We run a chain of drone flying schools, and pilots, students and our own repair bench all work the same fleet hard.
We need a 5-inch freestyle FPV quadcopter: a small four-rotor craft flown through video goggles.

1. Supply 1,000 a year. The maker is a small model-aircraft workshop. It has no carbon-fibre laminate and cannot print flexible plastics.
2. It runs on our six-cell packs: 22.2 V, 25.2 V full, up to 260 g, XT60 plug. We bring the straps.
3. It also carries an action camera of up to 160 g, which has two standard 3 mm mounting fingers for an M5 bolt.
4. Mass without pack and action camera: 500 g at most.
5. Propellers are 5.1 inch and turn at 30,000 rpm at full throttle. Total static thrust is at least six times the fully loaded weight.
6. With propellers on, it fits a shelf bay of 360 × 300 mm.
7. It takes our flight camera: 20 mm wide, 155° lens, two M2 screws on each side 5.3 mm apart. Tilt is adjustable at least from 15° to 35° upward. No propeller shows in the middle 120° of the picture's width. A 20 N push on the lens must not unseat the camera.
8. It takes our video transmitter (33.5 mm square, 13 mm high, M2 screws on a 25.5 mm square), a 15 mm square satellite module and a 915 MHz receiver with a T antenna.
9. Full thrust moves no motor more than 1 mm against the body.
10. A broken arm is changed without opening the top of the body. Motors use the common mount, four M3 screws on a 16 mm circle. The USB port is reached by removing no more than two screws.
11. It flies outdoors in dry weather, from 0 to 40 °C.

**Design reasoning**

**What the rotors must lift**

I aim for 437 g empty. With pack and action camera that is 857 g, or 8.4 N, so six times the weight means 50 N, or 12.6 N a rotor. I size for more, because a freestyle pilot uses all of it. A torque of 0.22 N m at 30,000 rpm is 691 W at each shaft. With 60 % of that useful on a 129 mm disc, thrust is (0.6 × 691)^⅔ × (2 × 1.225 × 0.0131)^⅓ ≈ 17.7 N a rotor. That is 8.4 times the loaded weight, so at full throttle the pack presses on the roof with about 21 N and the action camera on its mount with 13 N.

**Keeping propellers out of the picture**

A square layout is the obvious start. On a 228 mm motor diagonal, its front axes stand 81 mm to each side. Seen from the lens, the discs then begin 59° off centre, and the brief asks for 60°. I therefore spread the front motors to ±97 mm and keep the rear ones at ±83.5 mm, with 139 mm between the pairs. The discs now begin 73° off centre in plan, and about 70° at the steepest camera tilt. The swept outline is 323 × 269 mm.

The price is at the tail, where the rear discs pass 3.0 mm from the ribs of the tail mount.

**Arms that break one at a time**

A one-piece frame plate is lighter by a few screws, but one broken arm scraps it. I use four separate 5 mm arms between two 2.5 mm plates. The left arm turned over is the right one, so the bench stocks two kinds.

Each arm has a close 3.05 mm hole on one screw and an open 3.05 mm slot on a stack screw. With ordinary 3.3 mm clearance at both, a rear motor could swing (0.15 + 0.15) / 10.55 × 89 = 2.5 mm, most of the gap to the tail. With the close fits it swings about 0.4 mm.

Material is the hard choice. The plates are phenolic laminate, which is light and routs cleanly, but it is too soft for the arms. The rear arm stands 85 mm out of its clamp and averages 12 mm wide. At 7 GPa it would bend 17.7 × 85³ / (3 × 7,000 × 125) ≈ 4 mm at full thrust, against 1 mm allowed. The stress at the clamp is 17.7 × 85 / 57 ≈ 26 MPa, which phenolic laminate bears in steady flight but not with much to spare for a hard crash.

Phenolic arms 8.5 mm thick would meet the 1 mm limit, but they add about 35 g and use up the mass allowance. Aluminium arms would stay bent after a crash. The maker has no carbon laminate, so the arms are bought in, ready cut from 5 mm carbon laminate with the weave along the arm. At 50 GPa they bend 17.7 × 85³ / (3 × 50,000 × 125) ≈ 0.6 mm, and they add only about 7 g. The bending also leans the rear rotor inward, which takes about 0.2 mm of the tail gap. With the arm's 0.4 mm of swing, about 2.4 mm is left, to be tested in hard turns. At the limits of hole, slot and M3 thread the swing is (0.126 + 0.118) / 10.55 × 89 ≈ 2.1 mm, which leaves 0.7 mm, so the press nuts' places must be toleranced before release.

**Direct-drive motors**

A gearbox would add mass and a part to strip, so each propeller sits on its motor's bell. The stator is a bought 22 × 7.3 mm unit with twelve teeth, wound for 1,960 rpm/V. That gives 4.9 mN m an ampere, so 0.22 N m takes 45 A, against 46 A allowed. Drag in iron and bearings comes on top and must be worked out, since only 1 A remains. At 30,000 rpm it needs 15.3 V plus about 2.7 V for the winding, which leaves a 22.2 V pack 4.2 V to sag.

The base and bell are 7075 aluminium, turned and then milled. A mild steel ring inside the bell closes the flux behind fourteen magnets. Two 684 bearings carry a shaft of hardened stainless 420. Thrust tries to pull the rotor out of its bearings. A squeezed O-ring at the shaft's foot presses the other way with about 20 N, against 17.7 N.

The propellers are moulded polycarbonate, two of each hand. The maker can't fill polycarbonate walls under 1 mm, so the blades stay 1.05 mm thick near the tip.

**Camera and nose**

Two milled 7075 cage sides, 5.2 mm thick, form the nose. The camera could hang on rubber washers between them, but a hard push would then shear it loose. Instead, a 4 mm plate on each side of the camera reaches 1.8 mm into a window in the cage, with a moulded silicone sleeve between. A push then squeezes silicone against the window's edge. A curved slot in each plate gives 10° to 40° of tilt.

The hood above holds the satellite module under plain plastic, and the three-pronged fork for the action camera.

**Printed, moulded or cut**

At 1,000 a year, the hood, covers, tail and antenna bracket have too many undercuts to earn moulds, so they are printed in PA12. It is stiffer than I'd like in a crash. The four feet are alike and take the landings, so 4,000 a year justify a mould in TPU. The plates are routed and the arms bought ready cut, all with inside corners to suit 2 and 2.5 mm cutters. The battery pad is stamped from 2 mm EPDM.

**Current, heat and wire**

Full throttle takes about 4 × (691 + 122) / 22.2 = 146 A from the pack, or 181 A if it sags to 18 V. The socket and the speed controller bear only 60 A continuously and 180 A in bursts, which is 1 A short, so the firmware must cap the pack's current at 180 A.  There is no fuse; the drivers cut out at 235 A.

The two boards share four M3 screws on a 30.5 mm square, on silicone grommets. Vents in both plates lead air to the speed controller. It loses about 9 W at the motors' rated torque and needs the air of flight.

The 12 AWG supply leads run from the rear socket over the video transmitter. Three 20 AWG leads lie along each arm under a polycarbonate guard and enter beneath the side cover. Signal leads end in plugs.

**Building and mending it**

Motors are built and balanced first. The arms go on the bottom plate and the middle plate on the arms, with screws from below. Then come standoffs, motors and feet, speed controller, flight controller, receiver, tail, cage, hood and roof. Covers and propellers go on last.

To change an arm, the bench unscrews the motor, peels off the lead guard, takes out two body screws and slackens a third. The arm slides outward while the roof stays on.

**Check against the brief**

1. Maker's limits: met, since the carbon arms are bought and the flexible parts moulded or stamped. Volume: not shown; the workshop's hours for 4,000 motors a year must be worked out.
2. Pack: the XT60 socket and voltage are met, with 35 V capacitors against 25.2 V. The strap passes under the roof, where the supply leads lie 0.4 mm below it and have 2.7 mm to sink. A worn lead would short a pack that has no fuse, so each wears a braided sleeve under the strap, at most 0.5 mm thick and slipped on before soldering. The model shows the leads bare. The sleeves leave the strap 0.4 + 2.7 − 1.0 = 2.1 mm. This is to be tested with them on, and the test must look for wear.
3. Action camera: the fork fits, with 3.2 mm slots and an M5 bolt. Its strength in a crash is to be tested.
4. Mass: not yet certain, at about 474 g by estimate: 449 g for the pieces and 25 g for the leads. That is 37 g over my aim and only 26 g under the limit, so the first craft must be weighed.
5. Thrust: about 8 times loaded weight by calculation, even at 474 g, to be tested. The 30,000 rpm isn't shown: pack, leads and speed controller may have only 4.2 / 181 = 23 mΩ together, so I must ask the schools for their packs' resistance.
6. Shelf: met, 323 × 269 mm against 360 × 300 mm.
7. Camera: tilt met, 10° to 40°. View met, about 140° free at the steepest tilt. The push is held by shape, to be tested.
8. Transmitter, satellite module and receiver: met, with M2 holes on a 25.5 mm square, a 15.8 mm pocket and a bracket for the T antenna.
9. Motor movement: met by calculation, about 0.6 mm against 1 mm. Phenolic arms would move about 4 mm, and the schools would break more of them. The sum leaves out the give of the phenolic plates at the clamp, for which 0.4 mm remains, so the movement is to be tested. Carbon may also cost some radio range, since the receiver antenna's tips end a few millimetres from the rear arms; range is to be tested too.
10. Repairs: met. The motors stand on four M3 screws on a 16 mm circle. The left cover and USB port need one screw. A new motor still needs three solder joints.
11. Weather: dry use only, since the bearings have shields, not seals. The speed controller should rise some 40 K in flight, to be tested. It must not run loaded on the bench without a fan. Its firmware throttles back from 100 °C, which is 20 K above what the board should reach in 40 °C air.

Two further cautions apply. The O-ring's margin over thrust is only 13 %, so each motor's shim is chosen by gauge. Heat and age can take that margin, at a 12 % loss of force, so the ring's loss must be found and its squeeze set to suit. The foot is only 1 mm thick under the screw heads, so that the 8 mm motor screws serve there too. A 2 mm foot would need 10 mm screws, which could touch the winding if they went in without the foot. The 8 mm screws reach 2 mm into the motor's base through the foot, and its hold is to be tested.

design.py (build123d, millimetres) builds the pieces and their assembly, and ends with product, the parts list, where each made piece names the folder of its shop programs. Its other words: bodies: what moves as one, the first standing still; joins: how the copies of a body hold; joints: a tree, each at 0 in the pose drawn; holds_by: the pair that keeps a setting, or hand, or load; stops: copies that meet at the end of a range; cables: drawn only; order: each copy with the way it comes from, and how far; show: about six seconds of the product at work; yearly: how many are made in a year; spec: the ratings, loads, sizes and flows of such a product; drives: what moves each axis; tools: tool points with their payload; balances: it walks, flies, swims or balances; tolerances: datums, sizes and fits that matter, by piece. Part 1 of 2:

FILE: design.py
"""Five-inch deadcat FPV quadcopter. The nose points to -y, the aircraft's left is +x."""
import math
from functools import cache

from build123d import *


# ---------------------------------------------------------------- axes and levels
DIAGONAL, FRONT_X, REAR_X = 228, 97, 83.5
MOTOR_Y = math.sqrt(DIAGONAL ** 2 - (FRONT_X + REAR_X) ** 2) / 2
FRONT_SWEEP, REAR_SWEEP = -22, 49  # the left arms' angles from +x
PLATE_T, ARM_T, TOP_T, STANDOFF_H = 2.5, 5, 2, 23
BOTTOM_Z = 3
ARM_Z = BOTTOM_Z + PLATE_T
MID_Z = ARM_Z + ARM_T
DECK_Z = MID_Z + PLATE_T
TOP_Z = DECK_Z + STANDOFF_H
ROOF_Z = TOP_Z + TOP_T
# rotor: side, place on the left, arm angle on the left, hand (+1 anticlockwise from above), blade angle
ROTORS = {"front left": (1, (FRONT_X, -MOTOR_Y), FRONT_SWEEP, -1, 70),
          "front right": (-1, (FRONT_X, -MOTOR_Y), FRONT_SWEEP, 1, -14),
          "rear right": (-1, (REAR_X, MOTOR_Y), REAR_SWEEP, -1, 2),
          "rear left": (1, (REAR_X, MOTOR_Y), REAR_SWEEP, 1, 59)}

# ---------------------------------------------------------------- screw places, left side
M2_CLEAR, M25_CLEAR, M3_CLEAR, PRESS_NUT_HOLE = 2.3, 2.8, 3.3, 4.2
ARM_FIT, ARM_SLOT_RUN = 3.05, 0.3  # a close hole and slot set each arm's angle, and keep the rear propellers off the tail
STACK_Y, STACK_PITCH = -24, 30.5  # standard 30.5 mm flight stack
STACK_HOLES = [(STACK_PITCH / 2, STACK_Y + s * STACK_PITCH / 2) for s in (-1, 1)]
ARM_HOLES = [(25.8, -40), (25.8, 2)]
MID_POST, REAR_POST = (14.4, 4.3), (12.6, 54.2)
CAGE_X = 14.8
CAGE_ROOF, CAGE_LEG, CAGE_CHIN = (CAGE_X, -56.7), (CAGE_X, -50.5), (CAGE_X, -95.5)
HOOD_HOLES = [(CAGE_X, -96), (CAGE_X, -66.5)]
SPARE_HOLE = (7.4, -63.2)
VTX_Y, VTX_PITCH = 26, 25.5  # standard 25.5 mm video transmitter pattern
VTX_HOLES = [(VTX_PITCH / 2, VTX_Y + s * VTX_PITCH / 2) for s in (-1, 1)]
SOCKET_Y, SOCKET_EAR, SOCKET_PITCH = 62.3, 10.6, 7.2  # XT60 panel plug
SOCKET_W, SOCKET_D, SOCKET_FLANGE_T, SOCKET_DROP = 15.6, 8.2, 3, 9
MOTOR_PCD, SHAFT_RELIEF = 16, 8  # standard motor mount: four M3 on a 16 mm circle

# ---------------------------------------------------------------- frame outlines, phenolic plates and carbon arms: (x, y, corner radius)
ARM_TIP = [(-52, 5.1, 150), (-17, 5.3, 22), (-6.5, 10.3, 3), (0, 7.8, 5), (6.3, 10.4, 3), (10, 7.2, 2), (17.5, 5.8, 6), (22.6, 0, 4)]
FRONT_ROOT = [(32.8, -37.6, 20), (23, -30.5, 4), (23, -24.1, 0.5), (10, -24.1, 2), (0.1, -34, 2), (0.1, -46, 2), (8.5, -54.5, 2),
              (17, -54.5, 1), (21.5, -50.3, 8), (28.3, -48.3, 10)]  # inner end
REAR_ROOT = [(22.6, 8.8, 4), (10.5, 8.8, 2), (0.1, -2, 2), (0.1, -14, 2), (10, -23.9, 2), (23, -23.9, 0.5), (23, -17.5, 5), (33.3, 0.3, 40)]
CLAMP_EDGE = [(21.5, -50.3, 8), (28.6, -48.4, 1), (33.2, -37.3, 1), (23, -30.5, 4), (23, -17.5, 5), (33.5, 0.2, 1), (23.8, 8.8, 3)]
BOTTOM_EDGE = [(5, -102.5, 3), (9, -99.5, 2), (17.8, -99.5, 1.5), (17.8, -82, 1.5), (15.3, -79, 2), (16, -58, 8), *CLAMP_EDGE, (9, 8.8, 2), (5, 5, 2)]
MID_EDGE = [(17, -54.5, 1), *CLAMP_EDGE, (20, 10.5, 4), (16.3, 18, 8), (15.8, 39.5, 3), (17.6, 43.5, 2), (16.8, 56, 3), (14, 58.3, 2)]
TOP_EDGE = [(6.3, -53.3, 3), (9.5, -61, 1.2), (17.7, -61, 1.5), (17.7, -51, 2), (16.1, -47.5, 3), (15.5, -2, 4), (18, 2.3, 3), (18, 6.3, 3),
            (15, 11, 4), (14.2, 45, 6), (16, 51, 4), (16, 57, 4), (13.4, 65, 3), (8.5, 68, 3)]
STACK_VENT = [(2, -33, 1.5), (8, -27, 1.5), (8, -21, 1.5), (2, -15, 1.5)]
VTX_VENT = [(4, 16, 1.5), (8, 20, 1.5), (8, 32, 1.5), (4, 36, 1.5)]
PAD_T = 2
PAD_HALF = [(0, -8, 1), (3.7, -10.5, 1), (3.7, -41.5, 1), (7.5, -44.6, 1.5), (12.7, -40.5, 1.5), (12.7, -31, 1.5), (11.2, -28, 1.5), (11, -0.5, 1),
            (9.2, 2.5, 2), (9.2, 6, 2), (10.8, 9, 1), (10.3, 32.5, 1.5), (11.8, 35, 1.5), (11.3, 39, 1.5), (8.5, 41.8, 1.5), (3.7, 38.5, 1),
            (3.7, 15.5, 1), (0, 13.3, 1)]
PAD_EYE, PAD_EYE_Y, PAD_EYE_R = (5.6, 9.4), 2.5, 1.2

# ---------------------------------------------------------------- camera cage: (y, z, corner radius)
CAGE_T, CAGE_SEAT_Z = 5.2, 35
CAGE_IN = CAGE_X - CAGE_T / 2
CHIN, CHIN_CHAMFER = [(-114.8, 13, 2), (-106.5, 8, 3), (-103, BOTTOM_Z, 0.8)], 0.8
CAGE_EDGE = [(-47.5, DECK_Z, 0.5), (-47.5, 23.5, 3), (-53, 31, 3), (-53, TOP_Z, 0.5), (-60.5, TOP_Z, 0.5), (-62, CAGE_SEAT_Z, 1.6),
             (-104, CAGE_SEAT_Z, 2.5), *CHIN, (-100.7, BOTTOM_Z, 0.5), (-100.7, ARM_Z, 1.1),
             (-91, ARM_Z, 1), (-84.5, 11, 1.5), (-84, 16.8, 1.6),
             (-66.3, 27.6, 1.6), (-62.7, 22.5, 3), (-54.3, DECK_Z, 0.5)]
CAGE_WINDOW = [(-109, 15, 1.2), (-102.3, 29.2, 2), (-67, 30.2, 1.1), (-90, 16.8, 2), (-93, 9.8, 2), (-100.5, 9.8, 2)]
RAIL_RECESS, RAIL_FIELD = 0.7, [(-91, 27.5, 1.1), (-69.5, 28.7, 1.1), (-69.5, 38, 1.1), (-91, 38, 1.1)]
CHEVRONS, CHEVRON_Y, CHEVRON_PITCH, CHEVRON_Z, CHEVRON_W, CHEVRON_DEPTH = 7, -89, 2.9, 32.5, 1, 0.3
STRUT_RECESS, STRUT_RAMP_Y, STRUT_RAMP_SPAN = 1.8, -86, (4, 23)  # the strut is thinned behind a 30 degree ramp
STRUT_FIELD = [(STRUT_RAMP_Y, 6), (-72, 6), (-68, 25), (-69.5, 29, 1.1), (STRUT_RAMP_Y, 26)]
BEVEL_DEPTH, NOSE_BEVEL = 3.5, ((-114.2, 12.5), (-101.2, 35))  # inner edge of the 45 degree bevel on the front post
POST_RELIEF, POST_RELIEF_LINE = 1.2, ((-109.5, 9), (-98.8, 36))
COVER_SCREW = (-59.3, 23.5)
TAP_RUN_OUT = 0.8
CAMERA_PIVOT, CAMERA_TILT, CAMERA_RANGE = (-97.5, 20.7), 28, (10, 40)
CAMERA_W, CAMERA_SCREW_PITCH, LENS_FRONT, LENS_D = 20, 5.3, 10.2, 13.6  # standard 20 mm camera
CAMERA_PLATE = [(-107.5, 15.5, 1.5), (-101.5, 28, 1.5), (-87.4, 28.4, 2), (-87.4, 19.7, 2), (-90.9, 17.6, 3), (-93.8, 11, 1.5), (-100.2, 11, 1.5)]
CAMERA_PLATE_T, CAMERA_SEAT_T, CAMERA_SEAT_W = 4, 2.5, 4.2
DAMPER_T, DAMPER_LIP, DAMPER_END, DAMPER_SQUEEZE = 2, 0.9, -86, 0.15
DAMPER_FLANGE = [(-110.8, 14.5, 2), (-103, 31.3, 2), (-85, 31.5, 3), (-83, 19, 3), (-91.5, 8, 2), (-101.3, 8, 2)]

# ---------------------------------------------------------------- hood, covers, tail, feet
HOOD_FLANGE_T = 3
HOOD_FLANGE = [(10.7, -103.3, 1), (17.8, -99, 2), (17.8, -92.5, 1), (16.8, -91, 1), (16.8, -71.5, 1), (18, -70, 1), (18, -63.5, 2), (15, -62.2, 1)]
HOOD_SIDE = [(-103, CAGE_SEAT_Z, 0), (-105.3, 39, 0.5), (-104.8, 43.2, 0.5), (-71, 53.5, 7.5), (-62.2, 42, 0.5), (-62.2, CAGE_SEAT_Z, 0)]
HOOD_SECTION = [(10.7, CAGE_SEAT_Z, 0), (10.7, 40, 0), (8.3, 54, 0)]
FORK_AXIS, FORK_SLOT, FORK_PRONG, FORK_FLOOR = (-73.8, 44.9), 3.2, 3, 37.2  # standard action camera fork: 3 mm fingers, 15 mm across
FORK_BOSS, FORK_SEAT, FORK_BOLT_L, FORK_MOUTH = 10.2, 8.3, 20, -81.7
FORK_CHEEK = [(-88, 38), (-76.5, 56), (-60, 56), (-60, 38)]
NUT_W, NUT_SEAT, NUT_TURN = 8, 1.5 * FORK_PRONG + FORK_SLOT, 12  # DIN 562 M5 square nut
NUT_PLAY, RIB_D, RIB_BITE = 0.15, 1, 0.15  # a crush rib on each wall keeps the nut in when the bolt is out
GPS_Y, GPS_W, GPS_H, GPS_Z = -92.5, 15, 5.5, 36.8
COVER_WALL, COVER_OUT, COVER_RIM, COVER_TAB_T = 1.4, 24.5, 20.6, 1.3
COVER_FACE = [(-44.3, DECK_Z), (-48.3, 29), (-46, 31.5), (-7, 31.5), (-3, 28.5), (-4, DECK_Z)]
COVER_BASE = [(-50.3, DECK_Z), (-54, 30), (-47, 34.3), (-5, 34.3), (2.5, 31), (2, DECK_Z)]
COVER_FRAME = [(-50.5, 17.3), (-55, 35.5), (-48, 35.5), (-45, 34.3), (-7, 34.3), (-4, 35.5), (5, 35.5), (3.5, 17.3)]
NOTCH_Z = 20.4
COVER_NOTCHES = [[(-56, 12), (-56, 18.6), (-48, 18.6), (-46, NOTCH_Z), (-36.5, NOTCH_Z), (-31, 12)],
                 [(-13.8, 12), (-11.5, 17.4), (-8, NOTCH_Z), (2.5, NOTCH_Z), (6, 18.6), (6, 12)]]
COVER_TAB = [(-57.3, 35, 0), (-58.7, 29.5, 4), (-62.5, 23.5, 2), (-59, 19.3, 1.5), (-52, 18.5, 0), (-54, 35, 0)]
COVER_GILLS = [[(-51.8, 29.6), (-49, 29.6), (-47.6, 32.6)], [(-6.3, 32.9), (-4.4, 32.9), (-0.2, 30), (-2, 29.6)]]
COVER_VENTS = [(-53.7, 22.5), (-54.7, 26.7), (-55.7, 30.9)]
STANDOFF_D, STANDOFF_THREAD, SLEEVE_D, SLEEVE_BORE, CLIP_MOUTH = 5, 8, 8, 5.3, 4.2
TAIL_SEAM_Z, TAIL_WALL, LEAD_NOTCH = 20.5, 3.6, 3.5
TAIL_OUT, TAIL_RIB_Y, TAIL_RIB_D, TAIL_SLOPE_L, WALL_Y = 15.5, 64, 1, 7.1, 63.4
TAIL_PLAN = [(TAIL_OUT, REAR_POST[1], 0), (TAIL_OUT, 65.5, 1), (13, 68.5, 1), (12.6, 82, 0)]
LUG_PLAN, LUG_L, LUG_T, LUG_HOLE, LUG_HOLE_AT = [(8.5, 74, 0), (8.5, 77, 0), (5.8, 80.5, 2), (5.8, 89, 0)], 16, 6.5, 5.5, 11.5
TAIL_ROOM = [(8, 49, 0), (8, 58.8, 0), (13.5, 58.8, 0.5), (13.5, 64.5, 1), (10.5, 67.3, 1)]
CLIP_SIDE = [(REAR_POST[1], DECK_Z, 0), (72.5, DECK_Z, 1), (73.5, 8.4, 1), (82, 2, 1.5), (87.5, 2, 2), (88.4, 9.8, 1.5), (73, TAIL_SEAM_Z, 1),
             (REAR_POST[1], TAIL_SEAM_Z, 0)]
CLIP_OUT, CLIP_T, DIPOLE_AT, DIPOLE_HUB_D, DIPOLE_REACH = 15, 4.2, (82.5, 7.3), 4.6, 76
ANTENNA_AT, ANTENNA_LEAN, ANTENNA_D, ANTENNA_SUNK = (73.6, 34.3), 25.5, 4, 11
ANTENNA_STALK, ANTENNA_CAP_D, ANTENNA_CAP_H = 32.8, 17.2, 18.3
GRIP_PLAY, GRIP_BITE, COAX_WAY, COAX_SLIT = 0.2, 0.3, 3.2, 1.6  # rings in the antennas' sockets
JAW_ROOT, JAW_RING, JAW_T, JAW_GAP = 4, 9.4, 1.1, 0.7  # four spring jaws take the video antenna with about 10 N
FOOT_T, FOOT_WALL, FOOT_PLAY, FOOT_DRAFT, FOOT_RIM = 2, 2, 0.3, 1, ARM_T + 0.3
FOOT_SEAT_T = 1  # under the screw heads, so that the motor's 8 mm screws serve there too
GUARD_L, GUARD_W, GUARD_H, GUARD_WALL = 40, 9.6, 3.9, 0.8
GUARD_FROM = {FRONT_SWEEP: -69, REAR_SWEEP: -77}

# ---------------------------------------------------------------- motor 2207.3, heights above the arm
LEG_H, LEG_D, BASE_HUB_D = 4, 5.4, 13
BEARING_ID, BEARING_OD, BEARING_W, BEARING_Z = 4, 9, 4, (2.5, 9.8)  # 684 ZZ
TUBE_TOP = BEARING_Z[1] + BEARING_W
STATOR_D, STATOR_H, STATOR_BORE, STATOR_Z, TEETH, COIL_END = 22, 7.3, 11, 6.3, 12, 1.4
# The magnets drive the flux ring to 1.6 T and the teeth to 1.7 T; eight turns a tooth, in delta, give 1960 KV
AIR_GAP, MAGNETS, MAGNET_H, MAGNET_ARC, MAGNET_CHAMFER, GLUE_GAP = 0.15, 14, 8, 17, 0.15, 0.03
BELL_D, BELL_BORE, RING_BORE, TOOTH_W = 28.4, 26.8, 24.3, 2
BELL_Z, BELL_LIP_Z, BELL_WEB_Z, BELL_RIM_Z, BELL_TOP = 5.4, 13.6, 15.5, 15.4, 19.6
LIP_BORE, WEB_D, POCKET_DEPTH, POCKET_R = 22.7, 20.8, 0.7, 1.05  # a pocket in the bell's lip spaces each magnet
RING_Z, MAGNET_TOP = BELL_Z + 0.2, BELL_LIP_Z + POCKET_DEPTH
SPOKES, SPOKE_W, SPOKE_OUT, WINDOW_R, WINDOW_FLOOR, BELL_SEAT_D = 12, 1.2, 13, 1.05, 15.1, 10.4
# The O-ring presses with 20 N, more than a rotor's thrust; each motor's shim is chosen by gauge to give this squeeze
CORD_D, CORD_SQUEEZE, SHIM_T, INNER_RING_D, WASHER_T = 1, 0.28, 0.3, 5.6, 0.5
SHAFT_FOOT = BEARING_Z[0] - SHIM_T - (CORD_D - CORD_SQUEEZE)
SHAFT_D, SHAFT_TOP, SHAFT_THREAD_Z, SHAFT_BORE, COLLAR_D = 5, 33, 23.5, 2.5, 7
SHAFT_PRESS, BEARING_PRESS, JOURNAL_D = 0.025, 0.01, BEARING_ID - 0.01
FOOT_THREAD, FOOT_DRILL, SHAFT_TAP, SHAFT_CORE = 2.5, 2.05, 5.5, (8.5, 20.1)  # solid from the upper bearing through the bell
SERRATION_DEPTH, SERRATION_REACH = 0.3, 6.2  # they bite the propeller's hub
HUB_D, HUB_H, HUB_BORE, HUB_DRAFT, BLADES = 13, 6.2, 5.1, 1, 3
NOSE_SHARE, TRAILING_EDGE, CAMBER = 0.2, 0.35, 0.05
CORING_R, CORING_W, CORING_ARC, CORING_DEPTH = 4.5, 1.4, 30, 4.4  # between the blades, under the nut's flange
BLADE_TIP = [(64.6, -4.6, 3), (64.6, -1.2, 3), (57, 9, 0)]
# blade sections: radius, leading edge y, trailing edge y, leading edge z, trailing edge z, thickness
BLADE = [(11.6, 5, -6, 5.4, 1.2, 2.8), (19.2, 5.9, -7.9, 6.2, 0.4, 2.1), (26.8, 6.1, -7.7, 6.5, 0.6, 1.7), (34.4, 5.8, -6.7, 6.4, 1.4, 1.4),
         (42, 5.1, -5.8, 6.2, 2.3, 1.25), (49.6, 4.1, -5.5, 5.8, 3, 1.15), (57.2, 2.4, -5.7, 5.4, 3.4, 1.1), (64.8, 0.1, -5.9, 5.1, 3.6, 1.05)]
# the fillet by which the blade flares into the hub; at 30,000 rpm it bears 20 MPa
BLADE_ROOT = [(4, 4.3, -4.8, 3.1, 2, 5.4), (5.9, 3.9, -4.7, 3.7, 1.8, 4.8), (7.8, 4.1, -5, 4.5, 1.5, 3.6), (9.7, 4.6, -5.5, 5, 1.4, 3.05), BLADE[0]]

# ---------------------------------------------------------------- electronics
BOARD_T, BOARD_HOLE, GROMMET_D, GROMMET_SHORT, GROMMET_LONG, PRESS_NUT_H = 1.6, 4, 5.6, 2, 3.4, 1.5
FC_W, FC_CORNER = 37, 3
FC_EDGE = [(sx * FC_W / 2, sy * FC_W / 2, FC_CORNER) for sx, sy in ((1, -1), (1, 1), (-1, 1), (-1, -1))]
# The speed controller has a tongue behind for the battery leads, and one in front for its socket and capacitors
ESC_HALF = [(11.5, -22.5, 1), (21, -22.5, 2), (21, 22.5, 2), (9.8, 22.5, 1), (9.8, 30, 1.5)]
ESC_EDGE = [(-11.5, -29, 1), (0.5, -29, 1), (0.5, -42, 1.5), (11.5, -42, 1.5), *ESC_HALF, *[(-x, y, r) for x, y, r in reversed(ESC_HALF)]]
ESC_Z = DECK_Z + PRESS_NUT_H + GROMMET_SHORT
FC_Z = ESC_Z + BOARD_T + 2 * GROMMET_LONG
# Places on the boards, from the stack's centre; every lead is soldered on the top face, at an edge
PHASE_PADS, BATTERY_PAD, BATTERY_HOLE = [(18.6, 20.1), (19.3, 8.7), (19.3, 2.9)], (6, 26.5), 2.8
CAPACITOR_PLACES, WIRE_HOLE = [(6, -26), (6, -36.6)], 1
LINK_PLUG, GPS_PLUG_X, FC_PLUG_Y, PLUG_REACH, PLUG_AXIS, PLUG_PITCH = (-5.3, -25.3), -7, 15, 2.6, 1.5, 1  # JST SH sockets
CAPACITOR_D, CAPACITOR_L, CAPACITOR_PITCH = 10, 12.5, 5
VTX_W, VTX_H, VTX_LIFT, VTX_JACK = 33.5, 13, 2.5, (7, 5.5, 2)  # the antenna's jack: x, height, length
PHASE_D, SUPPLY_D, CORE_D = 1.7, 4.4, 0.7  # silicone leads of 20, 12 and 30 AWG
RECEIVER_SIZE, RECEIVER_Y = (16, 11, 3.5), 51


def rounded(corners, plane=Plane.XY):
    """A polygon whose corners (x, y, radius) are filleted."""
    points, arcs = [Vector(*c[:2]) for c in corners], []
    for k, (p, corner) in enumerate(zip(points, corners)):
        back, ahead = (points[k - 1] - p).normalized(), (points[(k + 1) % len(points)] - p).normalized()
        radius, half = corner[2] if len(corner) > 2 else 0, math.radians(back.get_angle(ahead)) / 2
        if radius and half < 1.565:
            leg = radius / math.tan(half)
            arcs.append((p + back * leg, p + (back + ahead).normalized() * (radius / math.sin(half) - radius), p + ahead * leg))
        else:
            arcs.append((p,))
    edges = []
    for before, arc, p, q in zip(arcs[-1:] + arcs, arcs, points[-1:] + points, points):
        assert (arc[0] - before[-1]).dot(q - p) > 0, f"the fillets at {p} and {q} overlap"
        edges += [Edge.make_line(before[-1], arc[0])] + [Edge.make_three_point_arc(*arc) for _ in arc[2:]]
    with BuildSketch(plane) as sketch:
        add(Face(Wire(edges)))
    return sketch.sketch


def both(half):
    """The left half's points, followed by their mirror images."""
    return [*half, *[(-p[0], *p[1:]) for p in reversed(half) if p[0]]]


def along(at, angle, u, v):
    """The point u outboard along an arm from its motor and v across it."""
    a = math.radians(angle)
    return at[0] + u * math.cos(a) - v * math.sin(a), at[1] + u * math.sin(a) + v * math.cos(a)


def arm_tip(corners=ARM_TIP):
    return [(u, -v, r) for u, v, r in corners] + [(u, v, r) for u, v, r in reversed(corners) if v]


def motor_holes():
    return [along((0, 0), 45 + 90 * k, MOTOR_PCD / 2, 0) for k in range(4)]


def turned(points):
    """The half section (radius, z) of a round piece."""
    return rounded(points, Plane.XZ)


# ================================================================ frame: phenolic plates, carbon arms
def plate(edge, thickness, windows, holes):
    with BuildPart() as part:
        extrude(rounded(both(edge)), thickness)
        for window in windows:
            extrude(rounded(window), thickness, mode=Mode.SUBTRACT)
        for diameter, places in holes.items():
            with Locations(*both(places)):
                Hole(diameter / 2)
    return part.part


def make_bottom_plate():
    holes = {M3_CLEAR: [*STACK_HOLES, *ARM_HOLES, MID_POST, CAGE_LEG, CAGE_CHIN], M2_CLEAR: [SPARE_HOLE]}
    return plate(BOTTOM_EDGE, PLATE_T, [both(STACK_VENT)], holes)


def make_middle_plate():
    holes = {PRESS_NUT_HOLE: STACK_HOLES + ARM_HOLES, M3_CLEAR: [MID_POST, REAR_POST, CAGE_LEG], M2_CLEAR: VTX_HOLES}
    return plate(MID_EDGE, PLATE_T, [both(STACK_VENT), both(VTX_VENT)], holes)


def socket_outline(play=0.0, radius=0.6):
    """XT60 shroud: two corners are cut off to key the plug."""
    w, d = SOCKET_W / 2 + play, SOCKET_D / 2 + play
    return [(-w, -d, radius), (w - 2.4, -d, radius), (w, -d + 2.4, radius), (w, d - 2.4, radius), (w - 2.4, d, radius), (-w, d, radius)]


def make_top_plate():
    window = [(x, y + SOCKET_Y, r) for x, y, r in socket_outline(0.2, 1.05)]
    return plate(TOP_EDGE, TOP_T, [window], {M3_CLEAR: [CAGE_ROOF, MID_POST, REAR_POST], M25_CLEAR: [(SOCKET_EAR, SOCKET_Y)]})


def arm(at, angle, root, stack_screw, arm_screw, post_screw):
    """The left arm; turned over, it is the right one. The two screws that stand in press nuts locate it.
    With the arm and post screws out it slides off the slackened stack screw."""
    with BuildPart() as part:
        extrude(rounded([(*along(at, angle, u, v), r) for u, v, r in arm_tip()] + root), ARM_T)
        with Locations(at):
            Hole(SHAFT_RELIEF / 2)
        with Locations(*[along(at, angle, *p) for p in motor_holes()], post_screw):
            Hole(M3_CLEAR / 2)
        with Locations(arm_screw):
            Hole(ARM_FIT / 2)
        with BuildSketch():
            SlotCenterPoint((0, stack_screw[1]), (stack_screw[0] + ARM_SLOT_RUN, stack_screw[1]), ARM_FIT)
        extrude(amount=ARM_T, mode=Mode.SUBTRACT)
    return part.part


def make_front_arm():
    return arm((FRONT_X, -MOTOR_Y), FRONT_SWEEP, FRONT_ROOT, STACK_HOLES[0], ARM_HOLES[0], CAGE_LEG)


def make_rear_arm():
    return arm((REAR_X, MOTOR_Y), REAR_SWEEP, REAR_ROOT, STACK_HOLES[1], ARM_HOLES[1], MID_POST)


def make_battery_pad():
    with BuildPart() as part:
        extrude(rounded(both(PAD_HALF)), PAD_T)
        with BuildSketch(), Locations((0, PAD_EYE_Y)):
            RectangleRounded(*PAD_EYE, PAD_EYE_R)
        extrude(amount=PAD_T, mode=Mode.SUBTRACT)
    return part.part


def make_standoff():
    with BuildPart() as part:
        Cylinder(STANDOFF_D / 2, STANDOFF_H, align=(Align.CENTER, Align.CENTER, Align.MIN))
        chamfer(part.edges().filter_by(GeomType.CIRCLE), 0.3)
        with Locations(Plane.XY.offset(STANDOFF_H), -Plane.XY):
            Hole(1.5, STANDOFF_THREAD)
        Hole(1.25)
    return part.part


# ================================================================ camera cage
def beside(line, distance, run=30):
    """The strip to the left of a line, as corners."""
    a, b = Vector(*line[0]), Vector(*line[1])
    way = (b - a).normalized()
    left = Vector(-way.Y, way.X) * distance
    return [tuple(p)[:2] for p in (a - way * run, b + way * run, b + way * run + left, a - way * run + left)]


def chevron(k):
    y = CHEVRON_Y + k * CHEVRON_PITCH
    return [(y + 0.9, CHEVRON_Z + 1), (y, CHEVRON_Z), (y + 0.9, CHEVRON_Z - 1)]


def chin_line():
    """The edge under the nose that has the bright chamfer, run out at both ends."""
    a, b, c = (Vector(*p[:2]) for p in CHIN)
    with BuildLine() as line:
        FilletPolyline(a + (a - b).normalized(), b, c + (c - b).normalized(), radius=CHIN[1][2])
    return line.wire()


# upright M3 holes of a cage side: y, the z of the face they enter, direction, drilled depth
CAGE_TAPS = [(CAGE_ROOF[1], TOP_Z, -1, 8), (CAGE_LEG[1], DECK_Z, 1, 8), (CAGE_CHIN[1], ARM_Z, 1, 6.8),
             (HOOD_HOLES[0][1], CAGE_SEAT_Z, -1, 8), (HOOD_HOLES[1][1], CAGE_SEAT_Z, -1, 6.3)]


def cage_side(hand):
    """Lies flat: x is the aircraft's y, y its z, and z runs outward from the inner face."""
    outer = Plane.XY.offset(CAGE_T)
    with BuildPart() as part:
        extrude(rounded(CAGE_EDGE), CAGE_T)
        extrude(rounded(CAGE_WINDOW), CAGE_T, mode=Mode.SUBTRACT)
        extrude(rounded(RAIL_FIELD, outer), -RAIL_RECESS, mode=Mode.SUBTRACT)
        with BuildSketch(outer):
            for k in range(CHEVRONS):
                top, tip, low = map(Vector, chevron(k))
                for end in (top, low):
                    SlotCenterPoint((tip + end) / 2, end, CHEVRON_W)
        extrude(amount=-RAIL_RECESS - CHEVRON_DEPTH, mode=Mode.SUBTRACT)
        extrude(rounded(STRUT_FIELD, outer), -STRUT_RECESS, mode=Mode.SUBTRACT)
        run = STRUT_RECESS / math.tan(math.radians(30))
        ramp = [(STRUT_RAMP_Y, CAGE_T - STRUT_RECESS), (STRUT_RAMP_Y, CAGE_T), (STRUT_RAMP_Y - run, CAGE_T)]
        extrude(rounded(ramp, Plane.XZ.offset(-STRUT_RAMP_SPAN[0])), STRUT_RAMP_SPAN[0] - STRUT_RAMP_SPAN[1], mode=Mode.SUBTRACT)
        start, end = (Vector(*p, CAGE_T) for p in NOSE_BEVEL)
        way = (end - start).normalized()
        across = Plane(start - way * 5, x_dir=(-way.Y, way.X, 0), z_dir=way)
        extrude(rounded([(0, 0), (BEVEL_DEPTH, 0), (BEVEL_DEPTH, -BEVEL_DEPTH)], across), 36, mode=Mode.SUBTRACT)
        chin = Pos(0, 0, CAGE_T) * chin_line()
        across = Plane(chin @ 0, x_dir=Vector(0, 0, 1).cross(chin % 0), z_dir=chin % 0)
        sweep(rounded([(CHIN_CHAMFER + 0.2, 0.2), (-0.2, 0.2), (-0.2, -CHIN_CHAMFER - 0.2)], across), chin, mode=Mode.SUBTRACT)
        extrude(rounded(beside(POST_RELIEF_LINE, 10)), POST_RELIEF, mode=Mode.SUBTRACT)
        for y, z, way_in, depth in CAGE_TAPS:
            with Locations(Plane((y, z, CAGE_T / 2), z_dir=(0, -way_in, 0))):
                Hole(1.5, depth - TAP_RUN_OUT)
                Hole(1.25, depth)
        with Locations(COVER_SCREW):
            Hole(1)
        if hand < 0:
            mirror(about=Plane.XY, mode=Mode.REPLACE)
    return part.part


def make_left_cage_side():
    return cage_side(1)


def make_right_cage_side():
    return cage_side(-1)


def clamp_screw_at(tilt):
    """Where the camera's lower screw stands at that tilt."""
    return along(CAMERA_PIVOT, -90 - tilt, CAMERA_SCREW_PITCH, 0)


def screw_ways(width, plane=Plane.XY):
    """A hole for the pivot screw, and a curved slot for the clamp screw, whose ends stop the tilt."""
    play = math.degrees((M2_CLEAR - 2) / 2 / CAMERA_SCREW_PITCH)
    low, high = CAMERA_RANGE[0] + play, CAMERA_RANGE[1] - play
    with BuildSketch(plane) as sketch:
        with Locations(CAMERA_PIVOT):
            Circle(width / 2)
        SlotArc(Edge.make_three_point_arc(*[clamp_screw_at(t) for t in (low, (low + high) / 2, high)]), width)
    return sketch.sketch


def camera_plate(hand):
    """Reaches into the cage's window, so that a push on the camera only squeezes the damper between plate and cage."""
    with BuildPart() as part:
        extrude(rounded(CAMERA_PLATE), CAMERA_PLATE_T)
        extrude(screw_ways(M2_CLEAR), CAMERA_PLATE_T, mode=Mode.SUBTRACT)
        extrude(screw_ways(CAMERA_SEAT_W, Plane.XY.offset(CAMERA_SEAT_T)), CAMERA_PLATE_T, mode=Mode.SUBTRACT)
        if hand < 0:
            mirror(about=Plane.XZ, mode=Mode.REPLACE)
    return part.part


def make_left_camera_plate():
    return camera_plate(1)


def make_right_camera_plate():
    return camera_plate(-1)


DAMPER_SEAT = CAMERA_W / 2 + CAMERA_PLATE_T - DAMPER_SQUEEZE - CAGE_IN


def damper_pocket():
    with BuildPart() as part:
        extrude(rounded(CAMERA_PLATE, Plane.XY.offset(-DAMPER_T)), DAMPER_T + DAMPER_SEAT)
    return part.part


def damper(hand):
    """Silicone sleeve round the camera plate: a flange inside the cage, a rim in its window, a lip over the plate; placed like the cage side."""
    with BuildPart() as part:
        extrude(rounded(DAMPER_FLANGE), -DAMPER_T)
        with BuildSketch():
            add(rounded(CAGE_WINDOW))
            offset(amount=-0.02)
            split(bisect_by=Plane.YZ.offset(DAMPER_END), keep=Keep.BOTTOM)
        extrude(amount=DAMPER_SEAT + DAMPER_LIP)
        add(damper_pocket(), mode=Mode.SUBTRACT)
        with BuildSketch():
            add(rounded(CAMERA_PLATE))
            offset(amount=-DAMPER_LIP)
        extrude(amount=CAGE_T, mode=Mode.SUBTRACT)
        if hand < 0:
            mirror(about=Plane.XY, mode=Mode.REPLACE)
    return part.part


def make_left_damper():
    return damper(1)


def make_right_damper():
    return damper(-1)


# ================================================================ printed parts
NUT_PLACE = Pos(-NUT_SEAT, *FORK_AXIS) * Rot(NUT_TURN, 0, 0) * Rot(0, -90, 0)


def make_nose_hood():
    """Hood over the satellite module, with the action camera fork."""
    deck = CAGE_SEAT_Z + HOOD_FLANGE_T
    with BuildPart() as part:
        extrude(rounded(both(HOOD_SECTION), Plane.XZ), 110)
        extrude(rounded(FORK_CHEEK, Plane.YZ), FORK_BOSS, both=True)
        extrude(rounded(HOOD_SIDE, Plane.YZ), 12, both=True, mode=Mode.INTERSECT)
        extrude(rounded(both([(8, -106), (12, -101.5), (12, -60)])), 60, mode=Mode.INTERSECT)
        extrude(rounded(both(HOOD_FLANGE), Plane.XY.offset(CAGE_SEAT_Z)), HOOD_FLANGE_T)
        for side in (1, -1):
            bevel = [(side * 15.3, deck), (side * 17.3, deck), (side * 17.3, deck - 2)]
            extrude(rounded(bevel, Plane.XZ.offset(72)), 18.5, mode=Mode.SUBTRACT)
            slot = [(-60, FORK_FLOOR), (-60, 56), (FORK_MOUTH, 56), (FORK_MOUTH, 42), (-80, FORK_FLOOR)]
            extrude(rounded(slot, Plane.YZ.offset(side * (FORK_PRONG + FORK_SLOT) / 2)), FORK_SLOT / 2, both=True, mode=Mode.SUBTRACT)
        with Locations(*both(HOOD_HOLES)):
            Hole(M3_CLEAR / 2)
        with Locations(Plane.YZ.offset(FORK_BOSS)), Locations(FORK_AXIS):
            CounterBoreHole(2.65, 5, FORK_BOSS - FORK_SEAT)
        with BuildSketch(Plane(NUT_PLACE)):
            Rectangle(NUT_W + 2 * NUT_PLAY, NUT_W + 2 * NUT_PLAY)
            with PolarLocations((NUT_W + RIB_D) / 2 - RIB_BITE, 4):
                Circle(RIB_D / 2, mode=Mode.SUBTRACT)
        extrude(amount=4, mode=Mode.SUBTRACT)
        with BuildSketch(Plane(NUT_PLACE).offset(FORK_BOSS - NUT_SEAT)):
            Rectangle(NUT_W + 2 * NUT_PLAY, NUT_W + 2 * NUT_PLAY)
        extrude(amount=-0.7, taper=30, mode=Mode.SUBTRACT)  # the ribs' lead-in
        with BuildSketch(Plane.XY.offset(CAGE_SEAT_Z)), Locations((0, GPS_Y)):
            Rectangle(GPS_W + 0.8, GPS_W + 0.8)
        extrude(amount=GPS_Z + GPS_H - CAGE_SEAT_Z, mode=Mode.SUBTRACT)
    return part.part


def side_cover(hand):
    """Faceted shield over the stack, in the aircraft's axes. With its one screw out it unclips sideways, and bares the USB socket and six motor pads."""
    def shrunk(corners, by):
        (y0, _), (y1, z1), (y2, z2), (y3, z3), (y4, z4), (y5, _) = corners
        return [(y0 + by, DECK_Z - 1), (y1 + by, z1 - by / 2), (y2 + by / 2, z2 - by), (y3 - by / 2, z3 - by), (y4 - by, z4 - by / 2), (y5 - by, DECK_Z - 1)]

    at = Plane.YZ.offset
    cage_face, inner = CAGE_IN + CAGE_T, COVER_RIM - COVER_WALL
    with BuildPart() as part:
        loft([rounded(COVER_BASE, at(COVER_RIM)), rounded(COVER_FACE, at(COVER_OUT))], ruled=True)
        extrude(rounded(COVER_FRAME, at(inner)), COVER_WALL)
        loft([rounded([(-53.5, 18.3), (-57.8, 35.5), (-53, 35.5), (-49, 18.3)], at(cage_face)),
              rounded([(-50.8, 18.3), (-55, 35.5), (-52, 35.5), (-49, 18.3)], at(COVER_RIM + 0.6))], ruled=True)
        extrude(rounded(COVER_TAB, at(cage_face)), COVER_TAB_T)
        loft([rounded(shrunk(COVER_BASE, 2), at(inner - 0.1)), rounded(shrunk(COVER_BASE, 2), at(COVER_RIM - 0.4)),
              rounded(shrunk(COVER_FACE, 0.7), at(COVER_OUT - COVER_WALL))], ruled=True, mode=Mode.SUBTRACT)
        with BuildSketch(Plane.XY.offset(19)):
            with Locations(MID_POST):
                Circle(SLEEVE_D / 2)
            with Locations((MID_POST[0] + 3.6, MID_POST[1] - 1.5)):
                Rectangle(4, 2.6)
            with Locations(MID_POST):
                Circle(SLEEVE_BORE / 2, mode=Mode.SUBTRACT)
                lip = [(0, CLIP_MOUTH / 2), (-2, CLIP_MOUTH / 2), (-4.2, CLIP_MOUTH / 2 + 1.2)]
                add(rounded(lip + [(x, -y) for x, y in reversed(lip)]), mode=Mode.SUBTRACT)
        extrude(amount=TOP_Z - 0.5 - 19)
        for gill in COVER_GILLS:
            extrude(rounded(gill, at(COVER_RIM)), 5, mode=Mode.SUBTRACT)
        for notch in COVER_NOTCHES:
            extrude(rounded(notch, at(inner - 1)), 8, mode=Mode.SUBTRACT)
        with BuildSketch(at(cage_face + COVER_TAB_T + 0.4)), Locations(*COVER_VENTS):
            Rectangle(1.5, 2.9, rotation=13)
        extrude(amount=4, mode=Mode.SUBTRACT)
        with Locations(at(cage_face + COVER_TAB_T)), Locations(COVER_SCREW):
            Hole(M2_CLEAR / 2, 3)
        if hand < 0:
            mirror(about=Plane.YZ, mode=Mode.REPLACE)
    return part.part


def make_left_side_cover():
    return side_cover(1)


def make_right_side_cover():
    return side_cover(-1)


ANTENNA_PLACE = Pos(0, *ANTENNA_AT) * Rot(-ANTENNA_LEAN, 0, 0)


def ringed_bore(diameter, rings):
    """The wall (radius, z) of a bore whose rings bite into a sleeve of that diameter."""
    wall, crest = (diameter + GRIP_PLAY) / 2, (diameter - GRIP_BITE) / 2
    return [point for z in rings for point in ((wall, z + 0.8), (crest, z), (wall, z - 0.8))]


def on_slope(back, up=0.0):
    """The point (y, z) so far behind the video antenna along the tail's sloping top."""
    return along(ANTENNA_AT, -ANTENNA_LEAN, back, up)


def tail_posts():
    """The plan of the sleeves round the rear standoffs and of the ribs on the flanks, which tail and bracket share."""
    with BuildSketch() as sketch:
        with Locations(*both([REAR_POST])):
            Circle(SLEEVE_D / 2)
        with Locations(*both([(TAIL_OUT, TAIL_RIB_Y)])):
            Circle(TAIL_RIB_D / 2)
    return sketch.sketch


def make_tail_mount():
    """Shrouds the battery socket and carries the video antenna; it slides over the rear standoffs."""
    floor, height = Plane.XY.offset(TAIL_SEAM_Z), TOP_Z - TAIL_SEAM_Z
    brow = on_slope((ANTENNA_AT[1] - TOP_Z) / math.sin(math.radians(ANTENNA_LEAN)))
    with BuildPart() as lug:
        extrude(rounded([on_slope(0), on_slope(0, -LUG_T), (*on_slope(LUG_L, -LUG_T), 1), (*on_slope(LUG_L), 1)], Plane.YZ), 10, both=True)
        extrude(rounded(both(LUG_PLAN)), TOP_Z, mode=Mode.INTERSECT)
    with BuildPart() as part:
        extrude(rounded(both(TAIL_PLAN), floor), height)
        side_view = [(50, TAIL_SEAM_Z), (75, TAIL_SEAM_Z), (*on_slope(TAIL_SLOPE_L), 0.8), (*brow, 0.8), (50, TOP_Z)]
        extrude(rounded(side_view, Plane.YZ), 20, both=True, mode=Mode.INTERSECT)
        add(lug.part)
        for side in (1, -1):
            shoulder = [(side * 8.6, 0.1), (side * 15, 0.1), (side * 15, -5.5)]
            extrude(rounded(shoulder, Plane(ANTENNA_PLACE * Plane.XZ.offset(4).location)), -14, mode=Mode.SUBTRACT)
        extrude(floor * tail_posts(), height)
        extrude(rounded(both(TAIL_ROOM), floor), height, mode=Mode.SUBTRACT)
        with Locations(*both([REAR_POST])):
            Hole(SLEEVE_BORE / 2)
        ring_, bore = ringed_bore(ANTENNA_D, [-JAW_RING]), (ANTENNA_D + GRIP_PLAY) / 2
        back, tip = bore + JAW_T, JAW_GAP - ANTENNA_SUNK
        socket = [(0, 1), (bore + 0.8, 1), (bore, -0.5), *ring_, (bore, tip), (back, tip), (back, -JAW_ROOT), (back + JAW_GAP, -JAW_ROOT),
                  (back + JAW_GAP, -ANTENNA_SUNK), (COAX_WAY / 2, -ANTENNA_SUNK), (COAX_WAY / 2, -20), (0, -20)]
        revolve(ANTENNA_PLACE * turned(socket), Axis(ANTENNA_PLACE), mode=Mode.SUBTRACT)
        with BuildSketch(Plane(ANTENNA_PLACE).offset(-JAW_ROOT)):
            for angle in (45, -45):
                Rectangle(2 * back + JAW_GAP, JAW_GAP, rotation=angle)
        extrude(amount=JAW_ROOT - ANTENNA_SUNK, mode=Mode.SUBTRACT)
        with Locations(ANTENNA_PLACE):
            with Locations((0, LUG_HOLE_AT)):
                Hole(LUG_HOLE / 2, LUG_T + 1)
            for side in (1, -1):  # spare sockets for a pair of antennas
                with Locations(Pos(side * 9, 1, -0.5) * Rot(0, side * 25, 0)):
                    Hole(1.6, 5)
    return part.part


def make_dipole_bracket():
    """Two arms that hold the receiver's T antenna below the tail."""
    deck, height = Plane.XY.offset(DECK_Z), TAIL_SEAM_Z - DECK_Z
    with BuildPart() as part:
        for side in (1, -1):
            extrude(rounded(CLIP_SIDE, Plane.YZ.offset(side * (CLIP_OUT - CLIP_T / 2))), CLIP_T / 2, both=True)
        with BuildSketch(deck):
            add(rounded(both(TAIL_PLAN)))
            Rectangle(2 * (CLIP_OUT - 1), 200, mode=Mode.SUBTRACT)
            add(tail_posts())
            with Locations((0, WALL_Y)):
                Rectangle(2 * (CLIP_OUT - 1), TAIL_WALL)
        extrude(amount=height)
        with Locations(*both([REAR_POST])):
            Hole(SLEEVE_BORE / 2)
        wall, across = ringed_bore(DIPOLE_HUB_D, (CLIP_OUT - CLIP_T / 2, CLIP_T / 2 - CLIP_OUT)), Pos(0, *DIPOLE_AT) * Rot(0, 90, 0)
        revolve(across * turned([(0, 20), (wall[0][0], 20), *wall, (wall[0][0], -20), (0, -20)]), Axis(across), mode=Mode.SUBTRACT)
        with BuildSketch(Plane.YZ), Locations(DIPOLE_AT):
            Rectangle(COAX_SLIT, DIPOLE_AT[1], align=(Align.CENTER, Align.MAX))  # passes the antenna's lead as the antenna slides in
        extrude(amount=CLIP_OUT, both=True, mode=Mode.SUBTRACT)
        with Locations(Plane.YZ), Locations((78.5, 12.3)):
            Hole(1)  # takes a cable tie
        with BuildSketch(Plane.XZ.offset(-WALL_Y)), Locations((0, TAIL_SEAM_Z)):
            RectangleRounded(6.5, 2 * LEAD_NOTCH, 1.5)  # the antennas' leads are laid into this notch
        extrude(amount=TAIL_WALL, both=True, mode=Mode.SUBTRACT)
    return part.part


def foot_outline(grow, plane, start=(10.6, 7.1)):
    """The arm's nose, grown outward."""
    corners = [(start[0], start[1] + grow, 0.5), (17.5 + grow * 0.55, 5.8 + grow * 0.9, 6 + grow), (22.6 + grow * 1.33, 0, 4 + grow)]
    return rounded(arm_tip(corners), plane)


def make_foot():
    """Moulded guard round the arm's nose with a skid under it; z = 0 is the arm's underside, the origin on the motor's axis."""
    level = Plane.XY.offset
    with BuildPart() as part:
        extrude(foot_outline(FOOT_WALL, level(-FOOT_T)), FOOT_T + FOOT_RIM, taper=FOOT_DRAFT)
        sole = [(12, 5, 0.5), (17, 4.2, 4), (20.6, 0, 3)]
        loft([rounded(arm_tip(sole), level(-ARM_Z)), foot_outline(FOOT_WALL, level(-FOOT_T))], ruled=True)
        extrude(rounded(arm_tip([(0.8, 8.2, 1), (6.3, 10.4, 3), (10, 7.2, 0), (12, 7, 0)])), -FOOT_SEAT_T)
        extrude(foot_outline(FOOT_PLAY, Plane.XY, (8, 7.6)), FOOT_RIM + 1, taper=-FOOT_DRAFT, mode=Mode.SUBTRACT)
        Hole(SHAFT_RELIEF / 2)
        with Locations(*[p for p in motor_holes() if p[0] > 0]):
            Hole(M3_CLEAR / 2)
    return part.part


def guard_section():
    w, h, t = GUARD_W / 2, GUARD_H, GUARD_WALL
    return [(w, 0), (w, h - 1.2), (w - 1.2, h), (1.2 - w, h), (-w, h - 1.2), (-w, 0),
            (1.5 * t - w, 0), (1.5 * t - w, h - 1.6), (1.8 - w, h - t), (w - 1.8, h - t), (w - 1.5 * t, h - 1.6), (w - 1.5 * t, 0)]


def make_lead_guard():
    with BuildPart() as part:
        extrude(rounded(guard_section(), Plane.YZ), GUARD_L)
    return part.part

# ================================================================ motor: z = 0 is the arm's top face
def base_section():
    bore, tube, step = (BEARING_OD - BEARING_PRESS) / 2, (STATOR_BORE - GLUE_GAP) / 2, 3.8
    rim = (MOTOR_PCD + LEG_D) / 2 + 0.3
    return [(bore + 0.3, 0), (rim, 0), (rim, LEG_H), (6.1, LEG_H), (6.1, STATOR_Z), (tube, STATOR_Z), (tube, TUBE_TOP - 0.3), (tube - 0.3, TUBE_TOP),
            (bore + 0.3, TUBE_TOP), (bore, TUBE_TOP - 0.3), (bore, BEARING_Z[1]), (step, BEARING_Z[1]), (step, BEARING_Z[0] + BEARING_W),
            (bore, BEARING_Z[0] + BEARING_W), (bore, 0.3)]


def base_legs():
    with BuildSketch() as sketch:
        Circle(BASE_HUB_D / 2)
        for angle in (45, -45):
            SlotCenterToCenter(MOTOR_PCD, LEG_D, rotation=angle)
        fillet([v for v in sketch.vertices() if abs(math.hypot(v.X, v.Y) - BASE_HUB_D / 2) < 0.01 and abs(v.X * v.Y) > 1], 2.1)
    return sketch.sketch


def make_motor_base():
    with BuildPart() as part:
        revolve(turned(base_section()), Axis.Z)
        extrude(base_legs(), TUBE_TOP, mode=Mode.INTERSECT)
        with Locations(*motor_holes()):
            Hole(1.5)
    return part.part


def bell_section():
    rim, bore = BELL_D / 2, BELL_BORE / 2
    return [(bore + 0.2, BELL_Z), (rim - 0.2, BELL_Z), (rim, BELL_Z + 0.2), (rim, BELL_RIM_Z), (rim - 0.9, BELL_RIM_Z + 0.8), (BELL_SEAT_D / 2, BELL_TOP),
            (SHAFT_D / 2, BELL_TOP), (SHAFT_D / 2, BELL_WEB_Z + 0.3), (SHAFT_D / 2 + 0.3, BELL_WEB_Z), (WEB_D / 2, BELL_WEB_Z),
            (LIP_BORE / 2, MAGNET_TOP), (LIP_BORE / 2, BELL_LIP_Z), (bore, BELL_LIP_Z), (bore, BELL_Z + 0.2)]


def pole_sector(inner, outer, play=0.0):
    """The plan of one magnet between two radii, with play at both flanks."""
    apex = (-play / math.sin(math.radians(MAGNET_ARC / 2)), 0)
    with BuildSketch() as sketch:
        Circle(outer)
        Circle(inner, mode=Mode.SUBTRACT)
        Polygon(apex, *[along(apex, side * MAGNET_ARC / 2, BELL_D, 0) for side in (-1, 1)], align=None, mode=Mode.INTERSECT)
    return sketch.sketch


def magnet_pocket():
    with BuildSketch() as sketch:
        add(pole_sector(WEB_D / 2 - 0.4, BELL_BORE / 2 - 0.05, GLUE_GAP))
        fillet(sketch.vertices(), POCKET_R)
    return sketch.sketch


def bell_window():
    half = math.pi / SPOKES
    apex = SPOKE_W / 2 / math.sin(half)
    width = (SPOKE_OUT - 0.3 - apex) * math.tan(half)
    return [(apex, 0, WINDOW_R), (SPOKE_OUT - 0.3, -width, WINDOW_R), (SPOKE_OUT, 0, 6), (SPOKE_OUT - 0.3, width, WINDOW_R)]


def make_motor_bell():
    """With shaft, ring and magnets in it, it is balanced to G2.5 by putty in the gaps between the magnets."""
    with BuildPart() as part:
        revolve(turned(bell_section()), Axis.Z)
        with BuildSketch(Plane.XY.offset(BELL_LIP_Z)), PolarLocations(0, MAGNETS):
            add(magnet_pocket())
        extrude(amount=POCKET_DEPTH, mode=Mode.SUBTRACT)
        with BuildSketch(Plane.XY.offset(WINDOW_FLOOR)), PolarLocations(0, SPOKES):
            add(rounded(bell_window()))
        extrude(amount=BELL_TOP - WINDOW_FLOOR, mode=Mode.SUBTRACT)
        vee = rounded([(0, BELL_TOP - SERRATION_DEPTH), (SERRATION_DEPTH, BELL_TOP), (-SERRATION_DEPTH, BELL_TOP)], Plane.YZ.offset(SHAFT_D / 2 - 0.3))
        for place in PolarLocations(0, SPOKES):
            extrude(place * vee, SERRATION_REACH - SHAFT_D / 2, place.x_axis.direction, mode=Mode.SUBTRACT)
    return part.part


def make_flux_ring():
    with BuildPart() as part:
        with BuildSketch(Plane.XY.offset(RING_Z)):
            Circle((BELL_BORE - GLUE_GAP) / 2)
            Circle(RING_BORE / 2, mode=Mode.SUBTRACT)
        extrude(amount=BELL_LIP_Z - RING_Z)
        chamfer(part.edges().filter_by(GeomType.CIRCLE).group_by(SortBy.RADIUS)[-1], 0.3)
    return part.part


def shaft_section():
    r, journal, seat, bore = SHAFT_D / 2, JOURNAL_D / 2, (SHAFT_D + SHAFT_PRESS) / 2, SHAFT_BORE / 2
    tap, drill, point = FOOT_THREAD / 2, FOOT_DRILL / 2, math.tan(math.radians(20))
    return [(bore, SHAFT_TOP), (r - 0.6, SHAFT_TOP), (r, SHAFT_TOP - 0.6), (r, BELL_TOP + 0.3), (seat, BELL_TOP), (seat, BELL_WEB_Z),
            (COLLAR_D / 2, BELL_WEB_Z), (COLLAR_D / 2, TUBE_TOP + 0.5), (2.7, TUBE_TOP + 0.5), (2.7, TUBE_TOP), (journal, TUBE_TOP),
            (journal, SHAFT_FOOT + 0.4), (journal - 0.1, SHAFT_FOOT), (tap, SHAFT_FOOT), (tap, SHAFT_FOOT + SHAFT_TAP), (drill, SHAFT_FOOT + SHAFT_TAP),
            (drill, SHAFT_CORE[0] - drill * point), (0, SHAFT_CORE[0]), (0, SHAFT_CORE[1]), (bore, SHAFT_CORE[1] + bore * point)]


def make_motor_shaft():
    with BuildPart() as part:
        revolve(turned(shaft_section()), Axis.Z)
    return part.part


def camber_line(row, s):
    """The point (y, z) of a blade section's mean line; s runs from 0 at the leading edge to 1."""
    _, y0, y1, z0, z1, _ = row
    return y0 + (y1 - y0) * s, z0 + (z1 - z0) * s + 4 * CAMBER * (y0 - y1) * s * (1 - s)


def half_thickness(thickness, s):
    """An elliptical nose, and a taper from there to the trailing edge."""
    if s < NOSE_SHARE:
        return thickness / 2 * math.sqrt(1 - (1 - s / NOSE_SHARE) ** 2)
    return thickness / 2 - (thickness - TRAILING_EDGE) / 2 * ((s - NOSE_SHARE) / (1 - NOSE_SHARE)) ** 5


def blade_section(row):
    steps = [0.01, 0.04, 0.1, 0.2, 0.4, 0.6, 0.8, 1]
    upper, lower = ([Vector(camber_line(row, s)) + (0, way * half_thickness(row[-1], s)) for s in steps] for way in (1, -1))
    with BuildSketch(Plane.YZ.offset(row[0])) as sketch:
        with BuildLine():
            Spline(*reversed(upper), camber_line(row, 0), *lower)
            Line(lower[-1], upper[-1])
        make_face()
    return sketch.sketch


@cache
def blade():
    with BuildPart() as part:
        for rows in (BLADE_ROOT, BLADE):
            loft([blade_section(row) for row in rows])
        extrude(rounded([(0, -12), (60, -12), *BLADE_TIP, (0, 9)]), 10, mode=Mode.INTERSECT)
    return part.part


def propeller(hand):
    """Filled from its axis through a diaphragm, which is drilled out with the bore."""
    crown = HUB_D / 2 - HUB_H * math.tan(math.radians(HUB_DRAFT))
    with BuildPart() as part:
        revolve(Rot(0, 0, 180) * turned([(0, 0), (HUB_D / 2, 0), (crown, HUB_H, 0.3), (0, HUB_H)]), Axis.Z)
        with PolarLocations(0, BLADES):
            add(blade())
        with BuildSketch(Plane.XY.offset(HUB_H)), PolarLocations(0, BLADES, 180 / BLADES):
            SlotArc(Edge.make_circle(CORING_R, start_angle=-CORING_ARC / 2, end_angle=CORING_ARC / 2), CORING_W)
        extrude(amount=-CORING_DEPTH, taper=HUB_DRAFT, mode=Mode.SUBTRACT)
        fillet(part.faces().filter_by(Plane.XY).group_by(Axis.Z)[1].edges(), 0.45)
        Hole(HUB_BORE / 2)
        if hand < 0:
            mirror(about=Plane.XZ, mode=Mode.REPLACE)
    return part.part


def make_propeller_ccw():
    return propeller(1)


def make_propeller_cw():
    return propeller(-1)


# ================================================================ boards
def capacitor_legs(place):
    """Plus, then minus."""
    return [(place[0] + side * CAPACITOR_PITCH / 2, place[1]) for side in (-1, 1)]


def board(edge, wire_holes=()):
    with BuildPart() as part:
        extrude(rounded(edge), BOARD_T)
        with GridLocations(STACK_PITCH, STACK_PITCH, 2, 2):
            Hole(BOARD_HOLE / 2)
        for diameter, places in wire_holes:
            with Locations(*places):
                Hole(diameter / 2)
    return part.part


def make_speed_controller():
    return board(ESC_EDGE, [(BATTERY_HOLE, both([BATTERY_PAD])), (WIRE_HOLE, [leg for place in CAPACITOR_PLACES for leg in capacitor_legs(place)])])


def make_flight_controller():
    return board(FC_EDGE)


# ================================================================ bought parts
BUTTON = {2: (3.5, 1.3, 1.3), 2.5: (4.7, 1.4, 1.5), 3: (5.7, 1.65, 2), 5: (9.5, 2.75, 3)}  # ISO 7380: head diameter, height, key


@cache
def make_screw(d, length):
    head, height, key = BUTTON[d]
    with BuildPart() as part:
        with BuildSketch(Plane.XZ):
            with BuildLine():
                Polyline((key * 0.65, height), (0, height), (0, -length), (0.39 * d, -length), (d / 2, 0.12 * d - length), (d / 2, 0), (head / 2, 0),
                         (head / 2, 0.15 * height))
                RadiusArc((head / 2, 0.15 * height), (key * 0.65, height), -0.55 * head)
            make_face()
        revolve(axis=Axis.Z)
        with BuildSketch(Plane.XY.offset(height)):
            RegularPolygon(key / 2, 6, major_radius=False)
        extrude(amount=-0.65 * height, mode=Mode.SUBTRACT)
    return part.part


def ring(bore, outside, height, z=0):
    with BuildPart() as part:
        with BuildSketch(Plane.XY.offset(z)):
            Circle(outside / 2)
            Circle(bore / 2, mode=Mode.SUBTRACT)
        extrude(amount=height)
    return part.part


def lock_nut(d, flats, hex_h, height, flange=0):
    with BuildPart() as part:
        with BuildSketch():
            RegularPolygon(flats / 2, 6, major_radius=False)
        extrude(amount=hex_h)
        crown = flats / 2 - 0.15
        revolve(turned([(0, hex_h), (crown, hex_h), (crown, height, 0.22 * d), (0, height)]), Axis.Z)
        if flange:
            revolve(turned([(0, 0), (flange / 2, 0), (flange / 2, 0.7, 0.3), (flats / 2, 1.6), (0, 1.6)]), Axis.Z)
        Hole(d / 2)
    return part.part


def make_square_nut():
    with BuildPart() as part:
        Box(NUT_W, NUT_W, 2.7, align=(Align.CENTER, Align.CENTER, Align.MIN))
        Hole(2.5)
    return part.part


def make_press_nut():
    """KF2-M3 broaching nut; its knurl, 4.7 over the crests, is drawn plain"""
    shank, body = PRESS_NUT_HOLE / 2 + 0.04, 2.8
    with BuildPart() as part:
        revolve(turned([(1.5, -PRESS_NUT_H), (shank, -PRESS_NUT_H), (shank, 0), (body, 0), (body, PRESS_NUT_H), (1.5, PRESS_NUT_H)]), Axis.Z)
    return part.part


def make_grommet():
    r, neck = GROMMET_D / 2, BOARD_HOLE / 2
    with BuildPart() as part:
        revolve(turned([(1.5, -GROMMET_SHORT), (r, -GROMMET_SHORT, 0.5), (r, 0), (neck, 0), (neck, BOARD_T), (r, BOARD_T), (r, BOARD_T + GROMMET_LONG, 0.5),
                        (1.5, BOARD_T + GROMMET_LONG)]), Axis.Z)
    return part.part


def make_o_ring():
    with BuildPart() as part:
        Torus((BEARING_ID + CORD_D) / 2, CORD_D / 2)
    return part.part


def make_stator_core():
    with BuildPart() as part:
        with BuildSketch(Plane.XY.offset(STATOR_Z)):
            Circle(STATOR_D / 2)
            Circle(STATOR_D / 2 - 0.7, mode=Mode.SUBTRACT)
            with PolarLocations(STATOR_D / 2, TEETH, 180 / TEETH):
                Rectangle(3, 1.3, mode=Mode.SUBTRACT)
            with PolarLocations(8.4, TEETH):
                Rectangle(4.4, TOOTH_W)
            Circle(6.7)
            Circle(STATOR_BORE / 2, mode=Mode.SUBTRACT)
        extrude(amount=STATOR_H)
    return part.part


def make_stator_winding():
    with BuildPart() as coil:
        with BuildSketch(Plane.YZ.offset(6.9)), Locations((0, STATOR_Z + STATOR_H / 2)):
            RectangleRounded(3.5, STATOR_H + 2 * COIL_END, 1.6)
            Rectangle(TOOTH_W, STATOR_H, mode=Mode.SUBTRACT)
        extrude(amount=3.1)
    with BuildPart() as part:
        with PolarLocations(0, TEETH):
            add(coil.part)
        add(ring(12.6, 14.6, 0.7, STATOR_Z - 0.9))
    return part.part


def make_magnet():
    with BuildPart() as part:
        with BuildSketch(Plane.XY.offset(MAGNET_TOP)) as plan:
            add(pole_sector(STATOR_D / 2 + AIR_GAP, (RING_BORE - GLUE_GAP) / 2))
            chamfer(plan.vertices(), MAGNET_CHAMFER)
        extrude(amount=-MAGNET_H)
    return part.part


def make_lead_sleeve():
    with BuildPart() as part:
        with BuildSketch(Plane.YZ.offset(-21)), Locations((0, 1.5)):
            RectangleRounded(6.8, 3, 1.2)
            RectangleRounded(5.8, 2, 0.8, mode=Mode.SUBTRACT)
        extrude(amount=7.5)
    return part.part
